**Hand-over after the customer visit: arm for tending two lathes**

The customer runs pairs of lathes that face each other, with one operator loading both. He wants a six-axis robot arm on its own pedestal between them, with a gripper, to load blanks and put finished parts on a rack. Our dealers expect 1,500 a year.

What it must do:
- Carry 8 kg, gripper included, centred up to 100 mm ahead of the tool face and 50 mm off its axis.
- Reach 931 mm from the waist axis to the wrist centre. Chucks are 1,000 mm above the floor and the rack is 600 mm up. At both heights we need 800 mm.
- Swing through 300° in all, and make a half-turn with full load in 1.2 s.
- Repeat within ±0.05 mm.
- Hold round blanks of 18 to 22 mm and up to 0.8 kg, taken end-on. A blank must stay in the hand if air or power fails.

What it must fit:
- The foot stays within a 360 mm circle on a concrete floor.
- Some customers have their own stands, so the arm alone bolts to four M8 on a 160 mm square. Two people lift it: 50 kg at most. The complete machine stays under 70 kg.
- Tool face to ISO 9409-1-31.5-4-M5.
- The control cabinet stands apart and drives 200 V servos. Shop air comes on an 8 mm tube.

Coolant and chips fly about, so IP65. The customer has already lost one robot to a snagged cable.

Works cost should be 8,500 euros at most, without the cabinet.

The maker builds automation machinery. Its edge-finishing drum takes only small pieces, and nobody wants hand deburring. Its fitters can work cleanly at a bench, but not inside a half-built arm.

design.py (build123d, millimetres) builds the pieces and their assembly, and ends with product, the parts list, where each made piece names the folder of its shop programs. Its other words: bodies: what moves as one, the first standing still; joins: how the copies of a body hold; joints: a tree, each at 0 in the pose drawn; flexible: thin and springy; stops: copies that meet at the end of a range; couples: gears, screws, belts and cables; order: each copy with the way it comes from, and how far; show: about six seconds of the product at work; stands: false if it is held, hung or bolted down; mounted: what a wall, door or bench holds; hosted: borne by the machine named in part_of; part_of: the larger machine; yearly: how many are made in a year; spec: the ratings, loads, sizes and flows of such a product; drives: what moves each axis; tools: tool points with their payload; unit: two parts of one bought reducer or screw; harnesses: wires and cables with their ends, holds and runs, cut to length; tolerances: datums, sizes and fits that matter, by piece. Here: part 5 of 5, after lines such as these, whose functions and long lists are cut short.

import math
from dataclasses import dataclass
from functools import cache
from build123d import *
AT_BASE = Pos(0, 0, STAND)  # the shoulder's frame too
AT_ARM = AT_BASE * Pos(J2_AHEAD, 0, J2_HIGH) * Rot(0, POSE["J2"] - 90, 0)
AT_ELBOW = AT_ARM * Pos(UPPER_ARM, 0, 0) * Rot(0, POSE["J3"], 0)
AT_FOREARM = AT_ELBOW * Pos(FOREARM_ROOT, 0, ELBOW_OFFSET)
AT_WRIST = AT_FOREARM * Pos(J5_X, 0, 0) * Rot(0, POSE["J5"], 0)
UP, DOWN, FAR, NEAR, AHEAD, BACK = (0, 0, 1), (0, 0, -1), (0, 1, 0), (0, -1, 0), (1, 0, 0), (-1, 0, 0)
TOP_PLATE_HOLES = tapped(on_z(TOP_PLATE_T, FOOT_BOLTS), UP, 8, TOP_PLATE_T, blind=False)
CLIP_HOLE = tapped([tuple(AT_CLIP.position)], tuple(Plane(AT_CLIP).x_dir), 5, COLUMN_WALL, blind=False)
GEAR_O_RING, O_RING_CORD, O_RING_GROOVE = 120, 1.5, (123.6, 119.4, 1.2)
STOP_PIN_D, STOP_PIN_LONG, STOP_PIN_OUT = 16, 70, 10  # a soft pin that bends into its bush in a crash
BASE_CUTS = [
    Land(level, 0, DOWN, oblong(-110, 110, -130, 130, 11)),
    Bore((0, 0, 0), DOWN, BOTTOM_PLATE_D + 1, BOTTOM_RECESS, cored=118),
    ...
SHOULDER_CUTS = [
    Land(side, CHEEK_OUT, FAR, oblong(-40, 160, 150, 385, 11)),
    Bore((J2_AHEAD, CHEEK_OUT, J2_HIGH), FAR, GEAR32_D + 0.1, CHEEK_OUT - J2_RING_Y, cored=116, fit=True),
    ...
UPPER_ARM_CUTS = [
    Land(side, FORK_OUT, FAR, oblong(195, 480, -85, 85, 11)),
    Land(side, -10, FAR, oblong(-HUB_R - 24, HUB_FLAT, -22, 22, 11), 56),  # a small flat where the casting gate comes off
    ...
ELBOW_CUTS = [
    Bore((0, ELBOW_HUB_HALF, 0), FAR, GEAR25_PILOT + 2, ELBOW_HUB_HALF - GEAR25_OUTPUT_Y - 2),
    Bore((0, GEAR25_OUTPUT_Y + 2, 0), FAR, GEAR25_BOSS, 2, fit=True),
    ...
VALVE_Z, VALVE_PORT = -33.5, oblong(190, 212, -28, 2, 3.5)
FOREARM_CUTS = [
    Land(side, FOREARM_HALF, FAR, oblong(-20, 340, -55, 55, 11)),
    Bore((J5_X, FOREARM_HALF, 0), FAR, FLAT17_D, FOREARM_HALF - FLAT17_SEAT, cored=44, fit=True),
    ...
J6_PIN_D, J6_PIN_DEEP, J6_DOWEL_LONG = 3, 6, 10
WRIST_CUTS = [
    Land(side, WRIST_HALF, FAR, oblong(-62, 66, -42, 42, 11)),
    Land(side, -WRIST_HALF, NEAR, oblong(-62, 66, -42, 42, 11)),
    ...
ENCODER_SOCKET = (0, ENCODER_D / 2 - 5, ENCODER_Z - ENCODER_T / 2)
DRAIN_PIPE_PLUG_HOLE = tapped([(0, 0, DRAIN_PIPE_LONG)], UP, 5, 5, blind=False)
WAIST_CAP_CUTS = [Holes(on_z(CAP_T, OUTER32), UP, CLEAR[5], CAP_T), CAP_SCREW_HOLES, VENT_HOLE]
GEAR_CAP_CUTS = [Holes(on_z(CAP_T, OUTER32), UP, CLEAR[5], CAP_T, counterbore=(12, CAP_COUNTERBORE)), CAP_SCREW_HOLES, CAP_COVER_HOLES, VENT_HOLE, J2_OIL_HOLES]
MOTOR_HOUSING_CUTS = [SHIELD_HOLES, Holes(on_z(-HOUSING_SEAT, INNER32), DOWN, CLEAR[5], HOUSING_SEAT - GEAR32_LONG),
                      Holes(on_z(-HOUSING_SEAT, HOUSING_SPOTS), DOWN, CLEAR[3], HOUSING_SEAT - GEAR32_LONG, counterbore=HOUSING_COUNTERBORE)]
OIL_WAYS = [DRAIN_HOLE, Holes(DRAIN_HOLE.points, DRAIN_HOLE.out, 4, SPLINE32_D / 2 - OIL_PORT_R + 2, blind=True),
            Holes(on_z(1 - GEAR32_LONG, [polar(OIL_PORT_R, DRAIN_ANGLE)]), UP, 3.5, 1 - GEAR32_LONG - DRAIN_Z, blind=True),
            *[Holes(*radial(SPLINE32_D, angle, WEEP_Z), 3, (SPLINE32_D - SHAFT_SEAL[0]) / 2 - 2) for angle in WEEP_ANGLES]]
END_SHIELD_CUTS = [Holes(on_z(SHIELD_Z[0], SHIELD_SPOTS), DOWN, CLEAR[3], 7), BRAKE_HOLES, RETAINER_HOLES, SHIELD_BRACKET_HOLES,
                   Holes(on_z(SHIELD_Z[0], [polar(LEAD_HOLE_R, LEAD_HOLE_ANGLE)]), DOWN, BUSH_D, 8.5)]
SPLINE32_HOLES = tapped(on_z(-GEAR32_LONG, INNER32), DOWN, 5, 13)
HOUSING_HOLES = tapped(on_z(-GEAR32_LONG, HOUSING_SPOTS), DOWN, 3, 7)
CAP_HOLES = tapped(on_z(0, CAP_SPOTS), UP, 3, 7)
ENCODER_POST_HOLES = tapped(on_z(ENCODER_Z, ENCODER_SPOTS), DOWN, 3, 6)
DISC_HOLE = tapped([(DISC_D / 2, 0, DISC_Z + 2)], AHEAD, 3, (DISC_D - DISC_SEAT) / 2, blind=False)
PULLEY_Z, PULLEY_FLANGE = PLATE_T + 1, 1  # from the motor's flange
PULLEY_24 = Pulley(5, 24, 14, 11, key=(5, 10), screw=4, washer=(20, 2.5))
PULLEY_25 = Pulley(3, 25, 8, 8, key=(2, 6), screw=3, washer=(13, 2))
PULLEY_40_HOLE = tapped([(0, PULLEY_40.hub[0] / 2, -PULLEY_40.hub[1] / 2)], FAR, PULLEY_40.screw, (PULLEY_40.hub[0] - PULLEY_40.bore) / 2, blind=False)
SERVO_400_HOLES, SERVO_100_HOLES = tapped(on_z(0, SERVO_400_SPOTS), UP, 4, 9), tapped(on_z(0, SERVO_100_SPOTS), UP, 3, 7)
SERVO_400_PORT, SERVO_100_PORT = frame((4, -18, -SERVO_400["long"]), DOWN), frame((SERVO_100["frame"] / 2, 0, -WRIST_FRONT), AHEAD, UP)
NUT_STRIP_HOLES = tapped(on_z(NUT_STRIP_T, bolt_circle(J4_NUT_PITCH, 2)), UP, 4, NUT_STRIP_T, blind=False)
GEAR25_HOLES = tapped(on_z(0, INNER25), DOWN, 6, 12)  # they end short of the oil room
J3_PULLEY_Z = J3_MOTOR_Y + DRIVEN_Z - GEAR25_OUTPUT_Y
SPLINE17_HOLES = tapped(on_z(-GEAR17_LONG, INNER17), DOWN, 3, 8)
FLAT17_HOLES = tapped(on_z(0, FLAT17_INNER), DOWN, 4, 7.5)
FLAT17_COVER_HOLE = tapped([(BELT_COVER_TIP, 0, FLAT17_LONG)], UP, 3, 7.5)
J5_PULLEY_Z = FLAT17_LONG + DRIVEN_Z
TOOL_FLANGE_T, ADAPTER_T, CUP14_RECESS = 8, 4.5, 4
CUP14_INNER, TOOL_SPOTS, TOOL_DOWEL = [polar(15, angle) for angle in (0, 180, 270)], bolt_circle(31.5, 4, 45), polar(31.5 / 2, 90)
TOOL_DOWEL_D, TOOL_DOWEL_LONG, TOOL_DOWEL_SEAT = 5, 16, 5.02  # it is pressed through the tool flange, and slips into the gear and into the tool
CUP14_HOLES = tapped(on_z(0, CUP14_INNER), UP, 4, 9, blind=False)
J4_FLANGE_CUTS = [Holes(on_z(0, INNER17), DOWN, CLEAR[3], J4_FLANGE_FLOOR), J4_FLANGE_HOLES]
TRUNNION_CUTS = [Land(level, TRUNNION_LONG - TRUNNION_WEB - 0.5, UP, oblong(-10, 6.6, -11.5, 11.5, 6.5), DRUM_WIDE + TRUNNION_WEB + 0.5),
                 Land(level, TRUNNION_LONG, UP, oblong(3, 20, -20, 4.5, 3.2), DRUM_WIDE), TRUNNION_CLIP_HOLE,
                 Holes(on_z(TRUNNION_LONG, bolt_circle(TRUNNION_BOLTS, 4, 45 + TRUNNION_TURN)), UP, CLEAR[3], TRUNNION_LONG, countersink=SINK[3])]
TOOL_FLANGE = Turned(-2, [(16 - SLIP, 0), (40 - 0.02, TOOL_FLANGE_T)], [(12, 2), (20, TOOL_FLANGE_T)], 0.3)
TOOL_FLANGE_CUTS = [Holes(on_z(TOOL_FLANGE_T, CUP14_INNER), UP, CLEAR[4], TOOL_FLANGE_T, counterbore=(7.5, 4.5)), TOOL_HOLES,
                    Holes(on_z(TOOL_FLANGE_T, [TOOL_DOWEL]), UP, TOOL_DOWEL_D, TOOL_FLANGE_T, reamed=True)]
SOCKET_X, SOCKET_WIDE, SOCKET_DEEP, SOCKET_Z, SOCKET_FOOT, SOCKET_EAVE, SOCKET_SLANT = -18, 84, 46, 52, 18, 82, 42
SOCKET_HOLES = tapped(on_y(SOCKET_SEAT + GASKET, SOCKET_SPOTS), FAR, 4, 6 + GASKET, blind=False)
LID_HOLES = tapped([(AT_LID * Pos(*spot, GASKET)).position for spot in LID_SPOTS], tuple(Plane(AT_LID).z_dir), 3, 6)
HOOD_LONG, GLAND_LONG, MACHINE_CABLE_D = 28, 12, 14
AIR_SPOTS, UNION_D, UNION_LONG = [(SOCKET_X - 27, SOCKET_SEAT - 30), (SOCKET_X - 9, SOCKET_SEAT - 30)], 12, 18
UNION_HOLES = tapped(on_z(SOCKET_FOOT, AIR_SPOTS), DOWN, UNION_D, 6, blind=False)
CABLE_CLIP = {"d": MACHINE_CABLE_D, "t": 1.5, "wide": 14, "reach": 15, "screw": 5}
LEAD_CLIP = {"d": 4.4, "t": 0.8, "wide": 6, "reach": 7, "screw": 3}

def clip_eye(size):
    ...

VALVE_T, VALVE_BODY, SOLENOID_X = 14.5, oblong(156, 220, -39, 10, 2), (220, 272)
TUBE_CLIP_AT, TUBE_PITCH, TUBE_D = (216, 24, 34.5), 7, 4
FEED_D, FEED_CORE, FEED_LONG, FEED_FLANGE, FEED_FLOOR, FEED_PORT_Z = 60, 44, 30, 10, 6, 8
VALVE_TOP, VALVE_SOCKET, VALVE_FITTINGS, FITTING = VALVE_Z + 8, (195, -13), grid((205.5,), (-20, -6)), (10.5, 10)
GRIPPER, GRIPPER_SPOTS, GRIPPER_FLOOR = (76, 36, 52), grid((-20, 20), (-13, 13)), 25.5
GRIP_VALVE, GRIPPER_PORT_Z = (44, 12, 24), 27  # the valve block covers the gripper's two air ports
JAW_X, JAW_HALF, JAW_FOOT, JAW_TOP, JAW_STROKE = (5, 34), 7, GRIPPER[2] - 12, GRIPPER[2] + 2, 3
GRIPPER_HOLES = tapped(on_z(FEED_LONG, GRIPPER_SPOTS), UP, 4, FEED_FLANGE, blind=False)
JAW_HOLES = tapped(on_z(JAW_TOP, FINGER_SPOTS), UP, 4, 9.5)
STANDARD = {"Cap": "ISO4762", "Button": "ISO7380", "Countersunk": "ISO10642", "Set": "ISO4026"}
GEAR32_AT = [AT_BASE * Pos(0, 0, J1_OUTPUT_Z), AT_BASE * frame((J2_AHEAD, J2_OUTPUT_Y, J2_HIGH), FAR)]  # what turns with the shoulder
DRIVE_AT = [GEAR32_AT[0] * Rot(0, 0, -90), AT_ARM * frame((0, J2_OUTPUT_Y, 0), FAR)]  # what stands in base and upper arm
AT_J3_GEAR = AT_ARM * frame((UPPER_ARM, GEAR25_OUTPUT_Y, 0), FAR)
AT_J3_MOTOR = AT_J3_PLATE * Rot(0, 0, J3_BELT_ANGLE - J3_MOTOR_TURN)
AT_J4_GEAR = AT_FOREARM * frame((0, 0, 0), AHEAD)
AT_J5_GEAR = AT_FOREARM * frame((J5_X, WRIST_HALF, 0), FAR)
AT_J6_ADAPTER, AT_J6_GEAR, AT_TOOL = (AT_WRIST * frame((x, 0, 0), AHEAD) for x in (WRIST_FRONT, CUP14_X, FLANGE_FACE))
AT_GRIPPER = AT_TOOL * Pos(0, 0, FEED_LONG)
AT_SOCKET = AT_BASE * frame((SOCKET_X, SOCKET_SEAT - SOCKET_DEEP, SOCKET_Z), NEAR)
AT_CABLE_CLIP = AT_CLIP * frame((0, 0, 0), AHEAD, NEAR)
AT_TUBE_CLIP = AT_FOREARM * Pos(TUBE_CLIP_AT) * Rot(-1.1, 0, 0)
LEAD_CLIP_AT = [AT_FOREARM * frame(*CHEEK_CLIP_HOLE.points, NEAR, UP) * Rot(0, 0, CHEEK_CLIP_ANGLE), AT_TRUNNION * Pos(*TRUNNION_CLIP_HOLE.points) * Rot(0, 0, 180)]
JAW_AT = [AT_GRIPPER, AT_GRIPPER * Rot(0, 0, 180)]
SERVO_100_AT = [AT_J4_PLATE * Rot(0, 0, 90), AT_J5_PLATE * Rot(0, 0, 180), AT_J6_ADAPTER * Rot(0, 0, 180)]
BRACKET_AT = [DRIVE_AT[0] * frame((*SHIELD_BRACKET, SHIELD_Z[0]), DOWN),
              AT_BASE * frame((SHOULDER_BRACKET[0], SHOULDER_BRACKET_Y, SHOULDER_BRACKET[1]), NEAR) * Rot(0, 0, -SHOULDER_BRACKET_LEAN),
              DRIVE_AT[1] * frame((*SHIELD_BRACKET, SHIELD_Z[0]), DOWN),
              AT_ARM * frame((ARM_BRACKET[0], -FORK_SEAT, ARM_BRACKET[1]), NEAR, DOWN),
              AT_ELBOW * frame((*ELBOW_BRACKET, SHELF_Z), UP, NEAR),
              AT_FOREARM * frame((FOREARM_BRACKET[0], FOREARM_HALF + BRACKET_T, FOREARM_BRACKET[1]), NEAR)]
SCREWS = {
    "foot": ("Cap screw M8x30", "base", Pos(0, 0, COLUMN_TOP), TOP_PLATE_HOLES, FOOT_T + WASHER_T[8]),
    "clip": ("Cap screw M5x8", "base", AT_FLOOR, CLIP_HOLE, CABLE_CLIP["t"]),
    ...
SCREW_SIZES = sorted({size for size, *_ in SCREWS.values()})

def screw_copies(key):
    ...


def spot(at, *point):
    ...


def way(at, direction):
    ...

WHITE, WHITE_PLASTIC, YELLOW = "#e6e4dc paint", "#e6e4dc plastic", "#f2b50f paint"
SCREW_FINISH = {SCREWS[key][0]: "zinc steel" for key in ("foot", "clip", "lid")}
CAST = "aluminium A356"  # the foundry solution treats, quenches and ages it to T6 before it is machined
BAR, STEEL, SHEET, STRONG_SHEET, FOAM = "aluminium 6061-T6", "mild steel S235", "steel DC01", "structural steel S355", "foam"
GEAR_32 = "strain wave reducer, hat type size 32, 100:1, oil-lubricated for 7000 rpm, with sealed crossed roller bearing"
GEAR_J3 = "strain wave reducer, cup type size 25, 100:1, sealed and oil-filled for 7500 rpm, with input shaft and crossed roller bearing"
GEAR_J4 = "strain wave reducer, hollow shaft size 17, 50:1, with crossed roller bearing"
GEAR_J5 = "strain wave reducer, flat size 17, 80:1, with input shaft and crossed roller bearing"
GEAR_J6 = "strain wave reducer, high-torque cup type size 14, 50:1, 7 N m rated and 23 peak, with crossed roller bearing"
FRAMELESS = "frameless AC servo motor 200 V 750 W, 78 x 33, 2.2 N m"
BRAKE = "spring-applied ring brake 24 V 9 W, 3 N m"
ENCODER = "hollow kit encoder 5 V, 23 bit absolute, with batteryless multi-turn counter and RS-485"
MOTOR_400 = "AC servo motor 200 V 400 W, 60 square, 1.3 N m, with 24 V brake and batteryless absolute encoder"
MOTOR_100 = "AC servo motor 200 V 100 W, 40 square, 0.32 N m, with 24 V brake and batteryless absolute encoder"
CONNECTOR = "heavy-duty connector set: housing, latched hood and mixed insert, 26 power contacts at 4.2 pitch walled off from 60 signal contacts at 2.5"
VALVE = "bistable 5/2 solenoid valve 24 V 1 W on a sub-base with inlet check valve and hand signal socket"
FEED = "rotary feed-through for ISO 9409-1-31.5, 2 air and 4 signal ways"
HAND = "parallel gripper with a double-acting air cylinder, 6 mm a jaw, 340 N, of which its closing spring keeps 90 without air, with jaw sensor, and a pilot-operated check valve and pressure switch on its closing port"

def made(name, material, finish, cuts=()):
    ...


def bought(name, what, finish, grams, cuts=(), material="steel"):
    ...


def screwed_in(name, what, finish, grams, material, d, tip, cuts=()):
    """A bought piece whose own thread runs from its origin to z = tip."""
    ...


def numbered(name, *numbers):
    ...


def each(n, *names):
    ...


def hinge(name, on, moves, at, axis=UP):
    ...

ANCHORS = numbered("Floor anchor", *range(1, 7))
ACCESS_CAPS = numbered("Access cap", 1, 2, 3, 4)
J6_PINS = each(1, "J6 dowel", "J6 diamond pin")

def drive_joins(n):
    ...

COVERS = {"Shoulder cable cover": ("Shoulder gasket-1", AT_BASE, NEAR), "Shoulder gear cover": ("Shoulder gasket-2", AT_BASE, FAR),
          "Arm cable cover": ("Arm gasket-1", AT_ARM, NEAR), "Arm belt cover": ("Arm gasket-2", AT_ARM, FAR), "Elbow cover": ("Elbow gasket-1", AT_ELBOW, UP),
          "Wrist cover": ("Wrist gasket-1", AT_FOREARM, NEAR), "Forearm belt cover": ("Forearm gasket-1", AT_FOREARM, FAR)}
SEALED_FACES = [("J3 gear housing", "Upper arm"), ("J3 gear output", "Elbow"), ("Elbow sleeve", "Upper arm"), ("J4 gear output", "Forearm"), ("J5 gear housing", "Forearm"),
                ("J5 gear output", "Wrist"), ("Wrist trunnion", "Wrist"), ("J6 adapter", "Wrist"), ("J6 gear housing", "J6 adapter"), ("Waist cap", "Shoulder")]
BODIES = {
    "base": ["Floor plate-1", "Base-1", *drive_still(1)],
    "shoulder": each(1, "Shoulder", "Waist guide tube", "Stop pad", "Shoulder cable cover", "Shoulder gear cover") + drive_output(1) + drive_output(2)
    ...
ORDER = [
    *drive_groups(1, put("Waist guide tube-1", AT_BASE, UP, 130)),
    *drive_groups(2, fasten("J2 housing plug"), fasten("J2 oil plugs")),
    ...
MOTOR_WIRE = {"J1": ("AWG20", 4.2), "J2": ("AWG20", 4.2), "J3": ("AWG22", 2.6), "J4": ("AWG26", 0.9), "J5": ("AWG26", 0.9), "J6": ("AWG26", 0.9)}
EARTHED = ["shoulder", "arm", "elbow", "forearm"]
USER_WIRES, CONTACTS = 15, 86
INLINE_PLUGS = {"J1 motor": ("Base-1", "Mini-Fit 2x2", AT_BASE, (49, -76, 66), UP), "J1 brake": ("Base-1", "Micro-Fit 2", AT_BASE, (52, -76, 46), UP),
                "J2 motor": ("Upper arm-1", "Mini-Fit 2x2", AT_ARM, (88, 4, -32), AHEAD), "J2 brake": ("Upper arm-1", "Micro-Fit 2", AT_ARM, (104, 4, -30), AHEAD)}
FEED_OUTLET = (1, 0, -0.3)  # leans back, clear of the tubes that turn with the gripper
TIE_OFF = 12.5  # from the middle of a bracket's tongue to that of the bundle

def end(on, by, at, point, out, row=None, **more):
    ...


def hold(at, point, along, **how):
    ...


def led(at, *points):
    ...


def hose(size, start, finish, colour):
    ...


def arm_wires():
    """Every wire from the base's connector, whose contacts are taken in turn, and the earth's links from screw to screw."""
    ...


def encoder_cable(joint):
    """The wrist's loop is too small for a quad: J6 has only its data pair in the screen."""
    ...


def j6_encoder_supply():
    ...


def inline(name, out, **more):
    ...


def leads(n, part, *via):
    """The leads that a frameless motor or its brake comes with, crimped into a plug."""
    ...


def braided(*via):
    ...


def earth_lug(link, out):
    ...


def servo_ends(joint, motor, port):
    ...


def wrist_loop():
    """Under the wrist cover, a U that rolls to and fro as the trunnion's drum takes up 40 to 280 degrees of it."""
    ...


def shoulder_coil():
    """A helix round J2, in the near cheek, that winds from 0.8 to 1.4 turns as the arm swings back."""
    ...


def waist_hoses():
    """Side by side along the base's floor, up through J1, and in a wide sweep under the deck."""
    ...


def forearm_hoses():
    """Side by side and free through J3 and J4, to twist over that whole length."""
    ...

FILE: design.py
def hand_tube(k):
    """From the valve round the forearm's far side, through the clip, and in a loop over the wrist."""
    x = TUBE_PITCH * (k - 1.5)
    at = AT_FOREARM * Pos(TUBE_CLIP_AT[0] + x, 0, 0)
    return {"name": f"Hand tube {k}",
            "ends": {"valve": end("Valve-1", "fitting", at, (-6, 10, VALVE_Z - 8), FAR),
                     "ring": end("Feed ring-1", "fitting", AT_TOOL * Rot(0, 0, 132 - 16 * k), (FEED_D / 2, 0, FEED_PORT_Z), FEED_OUTLET)},
            "holds": {"clip": hold(AT_TUBE_CLIP, (x, 0, 5), NEAR, by="Tube clip-1")},
            "runs": [["valve", 172, *led(at, (-4, 58, -38), (-2, 71, 0), (0, 58, 37)), "clip", 300, *led(AT_WRIST, (30, -45 + x, 80), (100, -50 + x, 85)), "ring"]],
            "cables": [hose("4x2.5", "valve", "ring", "blue")]}


def hand_link(name, by, x, out, cable, long=68, on="Gripper body-1", thick=0):
    """From the feed-through's turning half to the gripper's side."""
    rim = math.sqrt(FEED_D ** 2 / 4 - x ** 2)
    return {"name": name,
            "ends": {"feed": end("Feed rotor-1", by, AT_GRIPPER, (x, out[1] * rim, -3), out), "gripper": end(on, by, AT_GRIPPER, (x, out[1] * (GRIPPER[1] / 2 + thick), GRIPPER_PORT_Z), out)},
            "runs": [["feed", long, "gripper"]], "cables": [cable]}


def sensor_cable(start, finish, d):
    return {"kind": "4x0.14 black robot cable", "d": d, "from": start, "to": finish,
            "cores": [[f"hand {k}", str(k), str(k), colour, 0.05] for k, colour in enumerate(("brown", "blue", "black", "white"), 1)]}


HARNESSES = [
    leads(1, "motor", 90, *led(AT_BASE, (50, -35, 36), (39, -16, 40))),
    leads(1, "brake", 55),
    leads(2, "motor", 130, *led(AT_ARM, (70, 22, -18), (48, 4, -26), (32, -19, -41), (16, -19, -39))),
    leads(2, "brake", 110, *led(AT_ARM, (84, 28, -24), (52, 6, -22))),
    {"name": "Arm", "after": screw_copies("elbow bracket")[0],
     "ends": {
         "base": end("Connector housing-1", f"heavy-duty {CONTACTS}", AT_SOCKET, (0, 0, -5), DOWN, drawn="Connector insert-1", amps=5),
         **{f"air {k}": end(f"Air union-{k}", "fitting", AT_BASE, (*place, SOCKET_FOOT + 6), UP) for k, place in enumerate(AIR_SPOTS, 1)},
         **{name: inline(name, NEAR, mates=f"{name}.plug") for name in INLINE_PLUGS},
         **{f"J{n} encoder": end(f"Encoder head-{n}", "JST GH 5", at, ENCODER_SOCKET, FAR, AHEAD) for n, at in enumerate(DRIVE_AT, 1)},
         **{f"{link} earth": earth_lug(link, out) for link, out in zip(["base", *EARTHED], [(0.5, 0, -1), (1, 0, 1), (-1, 0, 0.1), (-1, 0.5, 0), (0, 0, -1)])},
         **servo_ends("J3", "Servo 400-1", AT_J3_MOTOR * SERVO_400_PORT),
         **{name: plug for n, at in enumerate(SERVO_100_AT, 1) for name, plug in servo_ends(f"J{n + 3}", f"Servo 100-{n}", at * SERVO_100_PORT).items()},
         "hand": end("Valve-1", "JST PHD 2x8", AT_FOREARM, (*VALVE_SOCKET, VALVE_TOP), UP, FAR, fitted_in_place=True),
         **{f"port {k}": end("Valve-1", "fitting", AT_FOREARM, (*place, VALVE_TOP + FITTING[1]), UP) for k, place in enumerate(VALVE_FITTINGS, 1)}},
     "holds": {
         "fork": hold(AT_BASE, (SOCKET_X + 4, -108, 50), FAR),
         "air fork": hold(AT_BASE, (-36, -133, 56), (0, 0.75, 1)),
         "base tie": hold(AT_BASE, (-TIE_OFF, -48, 14), FAR, tie="Cable bracket-1"),
         "shoulder tie": hold(BRACKET_AT[1], (15.5, 0, 17), FAR, tie="Cable bracket-2"),
         "hub tie": hold(AT_ARM, (47, -31, -TIE_OFF), (0.9, 1, 0.4), tie="Cable bracket-3"),
         "arm fork": hold(AT_ARM, (237, -60, 18), (1, -0.3, 0)),
         "arm tie": hold(BRACKET_AT[3], (15, 0, 17), FAR, tie="Cable bracket-4"),
         "elbow tie": hold(BRACKET_AT[4], (15, 0, 17), FAR, tie="Cable bracket-5"),
         "forearm tie": hold(AT_FOREARM, (104, 11.5, 0), AHEAD, tie="Cable bracket-6"),
         "valve fork": hold(AT_FOREARM, (194, -13, 18.5), (1, 0, -0.9)),
         **{name: hold(at, clip_eye(LEAD_CLIP), FAR, by=f"Lead clip-{n}") for n, (name, at) in enumerate(zip(("cheek clip", "trunnion clip"), LEAD_CLIP_AT), 1)}},
     "runs": [
         ["base", 48, "fork"],
         braided("fork", 80, "base tie"),
         ["fork", 70, "base earth"],
         ["fork", 76, "J1 motor"],
         ["fork", 78, "J1 brake"],
         ["fork", 150, *led(AT_BASE, (35, -55, 28), (58, -22, 26)), "J1 encoder"],
         ["base tie", 341, *led(AT_BASE, (-1, -15, 15), (-1, 3, 45), (-7, 0, 140), (7, 3, 176), (46, -7, 190), (48, -41, 174), (52, -71, 187)), "shoulder tie"],
         ["air 1", 36, "air fork"],
         ["air 2", 36, "air fork"],
         waist_hoses(),
         ["shoulder tie", 62, *led(AT_BASE, (60, -72, 236), (46, -64, 240)), "shoulder earth"],
         braided("shoulder tie", 410, *shoulder_coil(), "hub tie"),
         ["hub tie", 70, "J2 motor"],
         ["hub tie", 84, "J2 brake"],
         ["hub tie", 110, *led(AT_ARM, (44, -6, -28), (16, -16, -52)), "J2 encoder"],
         braided("hub tie", 222, *led(AT_ARM, (64, -15, -6), (100, 0, -2), (180, -25, 18)), "arm fork"),
         ["arm fork", 50, "J3 motor"],
         ["arm fork", 108, *led(AT_ARM, (280, -68, 20), (290, -72, 42), (266, -71, 50)), "J3 encoder"],
         braided("arm fork", 86, "arm tie"),
         ["arm tie", 42, "arm earth"],
         ["arm tie", 213, *led(AT_ARM, (372, -64, 8)), *led(AT_ELBOW, (-8, -36, 4), (6, -8, 26)), "elbow tie"],
         ["elbow tie", 62, *led(AT_ELBOW, (82, 14, 44), (66, 27, 38)), "elbow earth"],
         ["elbow tie", 40, "J4 motor"],
         ["elbow tie", 135, *led(AT_ELBOW, (100, -4, 44), (92, -12, 66), (74, -9, 54)), "J4 encoder"],
         ["elbow tie", 234, *led(AT_FOREARM, (-60, 0, -4), (8, 0, -4), (55, 4, -10)), "forearm tie"],
         ["forearm tie", 50, "forearm earth"],
         ["forearm tie", 40, "J5 motor"],
         ["forearm tie", 45, "J5 encoder"],
         ["forearm tie", 146, *led(AT_FOREARM, (145, 6, 24), (186, 2, 23)), "hand"],
         braided("forearm tie", 234, *led(AT_FOREARM, (122, 2, 0), (133, -22, 14), (155, -31, 24), (186, -29, 23), (210, -28, 7), (236, -35, 5), (252, -40, 2), (259, -41, -11)),
                 "cheek clip"),
         braided("cheek clip", 176, *wrist_loop(), "trunnion clip"),
         ["trunnion clip", 34, "J6 motor"],
         ["trunnion clip", 37, "J6 encoder"],
         forearm_hoses(),
         ["valve fork", 39, "port 1"],
         ["valve fork", 39, "port 2"]],
     "wires": arm_wires() + j6_encoder_supply(),
     "cables": [*map(encoder_cable, MOTOR_WIRE), *[hose("6x4", f"air {k}", f"port {k}", "soft black") for k in (1, 2)]]},
    {"name": "Machine cable",
     "ends": {"hood": end("Connector insert-1", f"heavy-duty {CONTACTS}", AT_SOCKET, (0, 0, HOOD_LONG + GLAND_LONG), UP, drawn="Connector hood-1", amps=5),
              "controller": {"by": "open", "at": [9, -109, 34], "out": [0, 0.3, 1]}},
     "holds": {"clip": hold(AT_CABLE_CLIP, clip_eye(CABLE_CLIP), FAR, by="Cable clip-1")},
     "runs": [["hood", 360, [-18, -236, 488], [-11, -195, 425], [7, -140, 378], [26, -96, 340], "clip", 260, [38, -96, 168], "controller"]],
     "cables": [{"kind": "black screened robot cable, with motor cores and encoder pairs in screens of their own", "d": MACHINE_CABLE_D, "from": "controller", "to": "hood", "amps": 4.2}]},
    {"name": "Air supply",  # the second union lets the valve's exhaust out
     "ends": {"union": end("Air union-1", "fitting", AT_BASE, (*AIR_SPOTS[0], SOCKET_FOOT - UNION_LONG), DOWN),
              "cell": {"by": "open", "at": [112, 30, 454], "out": [0, -0.5, -1]}},
     "runs": [["union", 580, [-46, -165, 372], [5, -158, 308], [56, -128, 268], [96, -72, 258], [102, -30, 322], "cell"]],
     "cables": [hose("8x5", "cell", "union", "black")]},
    hand_tube(1),
    hand_tube(2),
    {"name": "Hand lead",
     "ends": {"valve": end("Solenoid-1", "mould", AT_FOREARM, (SOLENOID_X[1], -41, VALVE_Z - 10), AHEAD),
              "ring": end("Feed ring-1", "mould", AT_TOOL * Rot(0, 0, 150), (FEED_D / 2, 0, FEED_PORT_Z), FEED_OUTLET)},
     "runs": [["valve", 320, *led(AT_WRIST, (5, -66, -34), (30, -68, 20), (70, -56, 48)), "ring"]],
     "cables": [sensor_cable("valve", "ring", 3.5)]},
    *[hand_link(f"Gripper tube {k}", "fitting", x, FAR, hose("4x2.5", "feed", "gripper", "blue"), 60, "Grip valve-1", GRIP_VALVE[1]) for k, x in enumerate((-5, 5), 1)],
    hand_link("Jaw sensor lead", "mould", 0, NEAR, sensor_cable("feed", "gripper", 3)),
]


product = {
    "name": "Six-axis machine tending robot arm on a pedestal",
    "yearly": 1500,
    "pieces": {
        **made("Floor plate", STEEL, WHITE),
        **made("Column half", STEEL, WHITE, [CLIP_HOLE]),
        **made("Gusset", STEEL, WHITE),
        **made("Guard", SHEET, YELLOW),
        **made("Top plate", STEEL, WHITE, [TOP_PLATE_HOLES]),
        **made("Base", CAST, WHITE, BASE_CUTS),
        **made("Shoulder", CAST, WHITE, SHOULDER_CUTS),
        **made("Upper arm", CAST, WHITE, UPPER_ARM_CUTS),
        **made("Elbow", CAST, WHITE, ELBOW_CUTS),
        **made("Forearm", CAST, WHITE, FOREARM_CUTS),
        **made("Wrist", CAST, WHITE, WRIST_CUTS),
        **made("Shoulder cable cover", "PC-ABS", WHITE_PLASTIC),
        **made("Shoulder gear cover", "PC-ABS", WHITE_PLASTIC),
        **made("Arm cable cover", "PC-ABS", WHITE_PLASTIC),
        **made("Arm belt cover", "PC-ABS", WHITE_PLASTIC),
        **made("Elbow cover", "PC-ABS", WHITE_PLASTIC),
        **made("Wrist cover", "PC-ABS", WHITE_PLASTIC),
        **made("Forearm belt cover", "PC-ABS", WHITE_PLASTIC),
        **made("Shoulder gasket", FOAM, "light grey rubber"),
        **made("Arm gasket", FOAM, "light grey rubber"),
        **made("Elbow gasket", FOAM, "light grey rubber"),
        **made("Wrist gasket", FOAM, "light grey rubber"),
        **made("Forearm gasket", FOAM, "light grey rubber"),
        **made("Panel gasket", FOAM, "light grey rubber"),
        **made("Connector gasket", FOAM, "black rubber"),
        **made("Lid gasket", FOAM, "black rubber"),
        **made("Bottom gasket", FOAM, "black rubber"),
        **made("Valve gasket", FOAM, "black rubber"),
        **made("Stop pad", "rubber NBR", "light grey rubber"),
        **made("Elbow buffer", "rubber NBR", "black rubber"),
        **made("Panel", SHEET, "#303236 paint"),
        **made("Connector lid", "stainless steel 304", "stainless steel"),
        **made("Bottom plate", SHEET, "zinc steel"),
        **made("Cable bracket", STRONG_SHEET, "zinc steel"),
        **made("J3 motor plate", STRONG_SHEET, "zinc steel"),
        **made("J4 motor plate", BAR, "aluminium"),
        **made("Nut strip", STRONG_SHEET, "zinc steel", [NUT_STRIP_HOLES]),
        **made("J5 motor plate", STRONG_SHEET, "zinc steel"),
        **made("J3 clamp ring", STRONG_SHEET, "zinc steel"),
        **made("Bearing retainer", STRONG_SHEET, "zinc steel"),
        **made("J4 gear flange", "steel C45", "steel", J4_FLANGE_CUTS),
        **made("Waist cap", "steel C45", "nickel", WAIST_CAP_CUTS),
        **made("Gear cap", "steel C45", "steel", GEAR_CAP_CUTS),
        **made("Motor housing", "steel C45", "steel", MOTOR_HOUSING_CUTS + OIL_WAYS),
        **made("End shield", "steel C45", "steel", END_SHIELD_CUTS),
        **made("Rotor shaft", "steel C45", "steel"),
        **made("Elbow sleeve", "steel C45", "nickel"),
        **made("Wrist trunnion", "steel C45", "nickel", TRUNNION_CUTS),
        **made("J6 adapter", BAR, "aluminium"),
        **made("Tool flange", "steel C45", "nickel", TOOL_FLANGE_CUTS),
        **made("Finger", BAR, "aluminium"),
        **made("Waist guide tube", "acetal (POM)", "white plastic"),
        **made("Forearm guide tube", "acetal (POM)", "white plastic"),
        **bought("Flexspline 32", GEAR_32, "steel", 1050, [CAP_HOLES]),
        **bought("Circular spline 32", GEAR_32, "steel", 1450, [SPLINE32_HOLES, HOUSING_HOLES]),
        **bought("Wave generator 32", GEAR_32, "steel", 380),
        **bought("J3 gear housing", GEAR_J3, "steel", 950),
        **bought("J3 gear output", GEAR_J3, "steel", 300, [GEAR25_HOLES]),
        **bought("J3 gear input", GEAR_J3, "steel", 250, [PULLEY_24.end_hole(J3_PULLEY_Z)]),
        **bought("J4 gear housing", GEAR_J4, "steel", 340, [SPLINE17_HOLES]),
        **bought("J4 gear output", GEAR_J4, "steel", 240),
        **bought("J4 gear input", GEAR_J4, "steel", 130),
        **bought("J5 gear housing", GEAR_J5, "steel", 200, [FLAT17_COVER_HOLE]),
        **bought("J5 gear output", GEAR_J5, "steel", 150, [FLAT17_HOLES]),
        **bought("J5 gear input", GEAR_J5, "steel", 70, [PULLEY_25.end_hole(J5_PULLEY_Z)]),
        **bought("J6 gear housing", GEAR_J6, "steel", 180),
        **bought("J6 gear output", GEAR_J6, "steel", 100, [CUP14_HOLES]),
        **bought("J6 wave generator", GEAR_J6, "steel", 45),
        **bought("Stator", FRAMELESS, "copper", 560),
        **bought("Rotor", FRAMELESS, "blackened steel", 170),
        **bought("Brake magnet", BRAKE, "blackened steel", 190, [ENCODER_POST_HOLES]),
        **bought("Brake disc", BRAKE, "steel", 50),
        **bought("Encoder head", ENCODER, "black plastic", 30, material="PBT-GF30"),
        **bought("Encoder disc", ENCODER, "steel", 25, [DISC_HOLE]),
        **bought("Servo 400", MOTOR_400, "black paint", 1545, [SERVO_400_HOLES]),
        **bought("Servo 400 shaft", MOTOR_400, "steel", 55, [PULLEY_24.end_hole(PULLEY_Z)]),
        **bought("Servo 100", MOTOR_100, "black paint", 540, [SERVO_100_HOLES]),
        **bought("Servo 100 shaft", MOTOR_100, "steel", 17, [PULLEY_25.end_hole(PULLEY_Z)]),
        **bought("Shaft bearing inner", "sealed ball bearing 6808-2RS C3, 40 x 52 x 7", "steel", 13),
        **bought("Shaft bearing outer", "sealed ball bearing 6808-2RS C3, 40 x 52 x 7", "steel", 20),
        **bought("Elbow bearing inner", "sealed ball bearing 6712-2RS C3, 60 x 75 x 7", "steel", 24),
        **bought("Elbow bearing outer", "sealed ball bearing 6712-2RS C3, 60 x 75 x 7", "steel", 36),
        **bought("Wrist bearing inner", "sealed ball bearing 6709-2RS C3, 45 x 55 x 6", "steel", 10),
        **bought("Wrist bearing outer", "sealed ball bearing 6709-2RS C3, 45 x 55 x 6", "steel", 16),
        **bought("Pulley 24", "timing pulley HTD 24-5M-09, one flange, bore 14 H7 with keyway", "aluminium", 25, material="aluminium"),
        **bought("Pulley 25", "timing pulley HTD 25-3M-06, one flange, bore 8 H7 with keyway", "aluminium", 8, material="aluminium"),
        **bought("Pulley 40", "timing pulley HTD 40-3M-06, one flange and hub, bore 28 H7 with keyway", "aluminium", 17, [PULLEY_40_HOLE], "aluminium"),
        **bought("Key 5", "parallel key DIN 6885 A 5 x 5 x 10", "steel", 1.8),
        **bought("Key 2", "parallel key DIN 6885 A 2 x 2 x 6", "steel", 0.2),
        **bought("End washer 20", "shaft end washer 20 x 2.5, countersunk", "zinc steel", 5.5),
        **bought("End washer 13", "shaft end washer 13 x 2, countersunk", "zinc steel", 1.8),
        **bought("J3 belt", "timing belt HTD 390-5M-9", "black rubber", 14, material="rubber"),
        **bought("J4 belt", "timing belt HTD 174-3M-6", "black rubber", 3, material="rubber"),
        **bought("J5 belt", "timing belt HTD 315-3M-6", "black rubber", 5, material="rubber"),
        **bought("Waist seal", "radial lip seal 142 x 160 x 8", "black rubber", 40, material="rubber NBR"),
        **bought("Hub seal", "axial lip seal 113 x 122 x 9", "black rubber", 20, material="rubber NBR"),
        **bought("Elbow seal", "radial lip seal 64 x 78 x 4", "black rubber", 8, material="rubber NBR"),
        **bought("Wrist seal", "radial lip seal 45 x 52 x 4", "black rubber", 3, material="rubber NBR"),
        **bought("Access cap", "sealing cap for a 10 mm hole", WHITE_PLASTIC, 0.5, material="rubber NBR"),
        **bought("Roll seal", "radial lip seal 80 x 85 x 4", "black rubber", 5, material="rubber NBR"),
        **bought("Seal washer", "bonded seal M4, 4 x 7 x 1, steel ring with nitrile lip", "blackened steel", 0.2),
        **bought("Shaft seal", "radial lip seal 48 x 58 x 4", "black rubber", 6, material="rubber FKM"),
        **bought("Guard seal", "radial seal 48 x 58 x 4 with a PTFE-faced lip, for dry running", "black rubber", 6, material="rubber FKM"),
        **bought("Cap seal", "radial lip seal 40 x 48 x 4", "black rubber", 4, material="rubber FKM"),
        **bought("Lead bush", "rubber cable bush 8 x 6 x 7", "black rubber", 0.3, material="rubber NBR"),
        **bought("Waist bumper", "urethane bush 28 x 16 x 35, 90 Shore A", "black rubber", 18, material="TPU"),
        "Wave spring": {"bought": "bearing preload wave washer 51.5 x 47.5 x 0.5, five waves, 2.7 free, 84 N at 2.0", "finish": "blackened steel", "material": "spring steel",
                        "grams": 1.2, "flexible": True},
        "Snap ring": {"bought": "snap ring SW 40 for shafts, a circlip without lugs", "finish": "blackened steel", "material": "spring steel", "grams": 3.4, "flexible": True},
        **screwed_in("Breather", "breather and drain plug M6 with a sintered filter, IP66", "nickel", 2, "brass", 6, -6),
        **screwed_in("Drain pipe", "lubrication extension M5 x 36", "nickel", 10, "brass", 5, -5, [DRAIN_PIPE_PLUG_HOLE]),
        **bought("Connector housing", CONNECTOR, "#303236 paint", 330, [SOCKET_HOLES, LID_HOLES, UNION_HOLES], "aluminium"),
        **bought("Connector insert", CONNECTOR, "grey plastic", 50, material="PC V0"),
        **bought("Connector hood", CONNECTOR, "#8c8c88 paint", 120, material="aluminium"),
        **screwed_in("Air union", "push-in bulkhead union M12 x 1, 8 to 6 mm tube", "#3d9be0 plastic", 8, "PBT-GF30", UNION_D, UNION_HOLES.depth),
        **bought("Cable clip", "P-clip for 14 mm cable", "zinc steel", 10),
        **bought("Lead clip", "coated P-clip for 4.5 mm cable", "black plastic", 0.8),
        **bought("Tube clip", "self-adhesive clip for two 4 mm tubes", "white plastic", 2, material="PA6"),
        **bought("Valve", VALVE, "#9a9a98 paint", 130, material="aluminium"),
        **bought("Solenoid", VALVE, "black plastic", 35, material="PA6"),
        **bought("Feed rotor", FEED, "aluminium", 120, [GRIPPER_HOLES], "aluminium"),
        **bought("Feed ring", FEED, "aluminium", 80, material="aluminium"),
        **bought("Gripper body", HAND, "aluminium", 200, material="aluminium"),
        **bought("Grip valve", HAND, "aluminium", 35, material="aluminium"),
        **bought("Gripper jaw", HAND, "steel", 35, [JAW_HOLES]),
        **bought("Centring sleeve", "centring sleeve 6 x 4.2 x 4", "steel", 0.4),
        **bought("J6 diamond pin", "diamond locating pin, hardened, shank 3 m6 x 6, head 2.98 x 10", "steel", 0.7),
        "O ring": {"bought": f"ORING {GEAR_O_RING}x{O_RING_CORD}"},
        "Dowel": {"bought": f"ISO2338 {TOOL_DOWEL_D}x{TOOL_DOWEL_LONG}"},
        "Foot dowel": {"bought": "ISO2338 8x20"},
        "J5 dowel": {"bought": "ISO2338 4x10"},
        "J6 dowel": {"bought": f"ISO2338 {J6_PIN_D}x{J6_DOWEL_LONG}"},
        "Stop pin": {"bought": f"ISO2338 {STOP_PIN_D}x{STOP_PIN_LONG}", "finish": "stainless steel"},
        "Anchor washer": {"bought": "ISO7089 M10"},
        "Washer": {"bought": "ISO7089 M8"},
        **{size: {"bought": f"{STANDARD[size.split()[0]]} {size.split()[-1]}", "finish": SCREW_FINISH.get(size, "blackened steel")} for size in SCREW_SIZES},
        "Floor anchor": {"bought": "socket head floor anchor M10, set 100 deep in concrete, 8 kN in tension", "finish": "blackened steel", "material": "steel", "hosted": True},
    },
    "bodies": {name: members + [copy for key, row in SCREWS.items() if row[1] == name for copy in screw_copies(key)] for name, members in BODIES.items()},
    "joins": [
        [*numbered("Column half", 1, 2), "weld"], ["Guard-1", "Floor plate-1", "weld"],  # MAG
        *[[half, plate, "weld"] for half in numbered("Column half", 1, 2) for plate in each(1, "Floor plate", "Top plate")],
        *[[f"Gusset-{n}", to, "weld"] for n in range(1, 7) for to in (f"Column half-{1 + (n < 4)}", "Floor plate-1")],
        *drive_joins(1), *drive_joins(2),
        ["Waist seal-1", "Base-1", "press"], *[[seal, "Shoulder-1", "press"] for seal in numbered("Hub seal", 1, 2)], ["Lead bush-3", "Base-1", "press"],
        *[[seal, "Elbow-1", "press"] for seal in each(1, "Elbow seal", "Roll seal") + ACCESS_CAPS], ["Wrist seal-1", "Forearm-1", "press"],
        ["Waist guide tube-1", "Waist cap-1", "snap"], ["Forearm guide tube-1", "J4 gear output-1", "snap"],
        ["Stop pin-1", "Base-1", "press"], ["Waist bumper-1", "Base-1", "press"],
        ["Elbow bearing outer-1", "Elbow-1", "press"], ["Wrist bearing outer-1", "Forearm-1", "press"],
        ["J6 wave generator-1", "Servo 100 shaft-3", "glue"], ["Dowel-1", "Tool flange-1", "press"], *[[pin, "Wrist-1", "press"] for pin in J6_PINS],
        *[[f"{pin}-{n}", f"{seat}-1", "press"] for pin, seat in (("Foot dowel", "Top plate"), ("J5 dowel", "J5 gear output")) for n in (1, 2)],
        ["Feed ring-1", "J6 gear housing-1", "press"],  # its torque pin is only a push fit
        *[[*each(1, *faces), "glue"] for faces in SEALED_FACES],  # screwed, with a flange sealant that parts for service
        *[[gasket, f"{name}-1", "glue"] for name, (gasket, *_) in COVERS.items()],
        ["Stop pad-1", "Shoulder-1", "glue"], ["Stop pad-2", "Upper arm-1", "glue"], ["Elbow buffer-1", "Upper arm-1", "glue"], ["Tube clip-1", "Forearm-1", "glue"],
    ],
    "joints": [
        hinge("J1", "base", "shoulder", GEAR32_AT[0]),
        hinge("J2", "shoulder", "upper arm", AT_ARM, FAR),
        hinge("J3", "upper arm", "elbow", AT_ELBOW, FAR),
        hinge("J4", "elbow", "forearm", AT_J4_GEAR),
        hinge("J5", "forearm", "wrist", AT_WRIST, FAR),
        hinge("J6", "wrist", "flange", AT_J6_GEAR),
        hinge("J1 rotor", "base", "J1 rotor", DRIVE_AT[0]),
        hinge("J2 rotor", "upper arm", "J2 rotor", DRIVE_AT[1]),
        hinge("J3 input", "upper arm", "J3 input", AT_J3_GEAR),
        hinge("J3 rotor", "upper arm", "J3 rotor", AT_J3_MOTOR),
        hinge("J4 input", "elbow", "J4 input", AT_J4_GEAR),
        hinge("J4 rotor", "elbow", "J4 rotor", SERVO_100_AT[0]),
        hinge("J5 input", "forearm", "J5 input", AT_J5_GEAR),
        hinge("J5 rotor", "forearm", "J5 rotor", SERVO_100_AT[1]),
        hinge("J6 rotor", "wrist", "J6 rotor", SERVO_100_AT[2]),
        *[{"name": jaw, "type": "slide", "on": "flange", "moves": jaw, "at": spot(at, sum(JAW_X) / 2, 0, JAW_FOOT + 6), "axis": way(at, AHEAD), "range": [-JAW_STROKE, JAW_STROKE]}
          for jaw, at in zip(("far jaw", "near jaw"), JAW_AT)],
    ],
    "stops": [{"joint": jaw, "at": end, "between": [f"Gripper jaw-{n}", "Gripper body-1"]} for n, jaw in enumerate(("far jaw", "near jaw"), 1) for end in (-JAW_STROKE, JAW_STROKE)],
    "couples": [
        {"follows": "J1 rotor", "drive": "J1", "ratio": -100, "between": each(1, "Wave generator 32", "Flexspline 32"), "unit": True},
        {"follows": "J2 rotor", "drive": "J2", "ratio": 100, "between": each(2, "Wave generator 32", "Circular spline 32"), "unit": True},
        {"follows": "J3 input", "drive": "J3", "ratio": -100, "between": each(1, "J3 gear input", "J3 gear output"), "unit": True},
        {"follows": "J4 input", "drive": "J4", "ratio": -50, "between": each(1, "J4 gear input", "J4 gear output"), "unit": True},
        {"follows": "J5 input", "drive": "J5", "ratio": -80, "between": each(1, "J5 gear input", "J5 gear output"), "unit": True},
        {"follows": "J6 rotor", "drive": "J6", "ratio": -50, "between": each(1, "J6 wave generator", "J6 gear output"), "unit": True},
        {"follows": "J3 rotor", "drive": "J3 input", "between": numbered("Pulley 24", 1, 2), "belt": "J3 belt-1"},
        {"follows": "J4 rotor", "drive": "J4 input", "between": ["Pulley 25-1", "Pulley 40-1"], "belt": "J4 belt-1"},
        {"follows": "J5 rotor", "drive": "J5 input", "between": numbered("Pulley 25", 2, 3), "belt": "J5 belt-1"},
    ],

    "drives": [
        {"joint": "J1", "by": each(1, "Stator", "Rotor"), "rated": 175, "peak": 220, "speed": 288, "brake": True},
        {"joint": "J2", "by": each(2, "Stator", "Rotor"), "rated": 175, "peak": 430, "speed": 321, "brake": True},
        {"joint": "J3", "by": each(1, "Servo 400", "Servo 400 shaft"), "rated": 87, "peak": 200, "speed": 360, "brake": True},
        {"joint": "J4", "by": each(1, "Servo 100", "Servo 100 shaft"), "rated": 19, "peak": 44, "speed": 337, "brake": True},
        {"joint": "J5", "by": each(2, "Servo 100", "Servo 100 shaft"), "rated": 16.2, "peak": 29, "speed": 450, "brake": True},
        {"joint": "J6", "by": each(3, "Servo 100", "Servo 100 shaft"), "rated": 6.86, "peak": 18, "speed": 720, "brake": True},
        *[{"joint": jaw, "by": ["Gripper body-1", f"Gripper jaw-{n}"], "rated": 170, "peak": 210, "speed": 150} for n, jaw in enumerate(("far jaw", "near jaw"), 1)],
    ],
    "tools": [{"on": "Tool flange-1", "at": spot(AT_TOOL, 0, 0, 0), "payload_kg": 8}],
    "tolerances": {"Tool flange": {"general": "ISO 2768-mK", "datums": [[0, 10.5, 0], [TOOL_FLANGE.outside[0][0] / 2, 0, TOOL_FLANGE.start / 2]],  # its seat and its spigot
                                   "features": [{"at": [*TOOL_DOWEL, TOOL_FLANGE_T / 2], "size": "H7", "position": 0.02}]}},
    "harnesses": HARNESSES,
    "order": ORDER,
    "show": [
        {"move": {"far jaw": -JAW_STROKE, "near jaw": -JAW_STROKE}, "seconds": 0.3},
        {"move": {"J2": -40, "J3": 20, "J5": 20}, "seconds": 1},
        {"move": {"J1": 75, "J2": -30, "J3": -10, "J4": 90, "J5": 56, "J6": 180}, "seconds": 1.3},
        {"move": {"J2": -10, "J3": -15, "J4": 0, "J5": 115}, "seconds": 1},
        {"move": {"far jaw": JAW_STROKE, "near jaw": JAW_STROKE}, "seconds": 0.3},
        {"move": {"J1": 90}, "seconds": 0.4},
        {"move": {"far jaw": 0, "near jaw": 0}, "seconds": 0.3},
        {"move": {"J1": 0, "J2": -40, "J3": 20, "J5": 20, "J6": 0}, "seconds": 1.3},
        {"move": {"J2": 0, "J3": 0, "J5": 0}, "seconds": 1},
    ],
    "stands": False,
    "mounted": ["Floor plate-1", *ANCHORS],
    "part_of": "machine tending cell",
    "spec": {"grams": 61000, "volts": 200, "ip": 65,  # 41 kg of arm; pedestal and hand are estimated at 20 kg
             "mates": [["Tool flange-1", "PCD 31.5"], ["Base-1", "holes 160"]]},
}
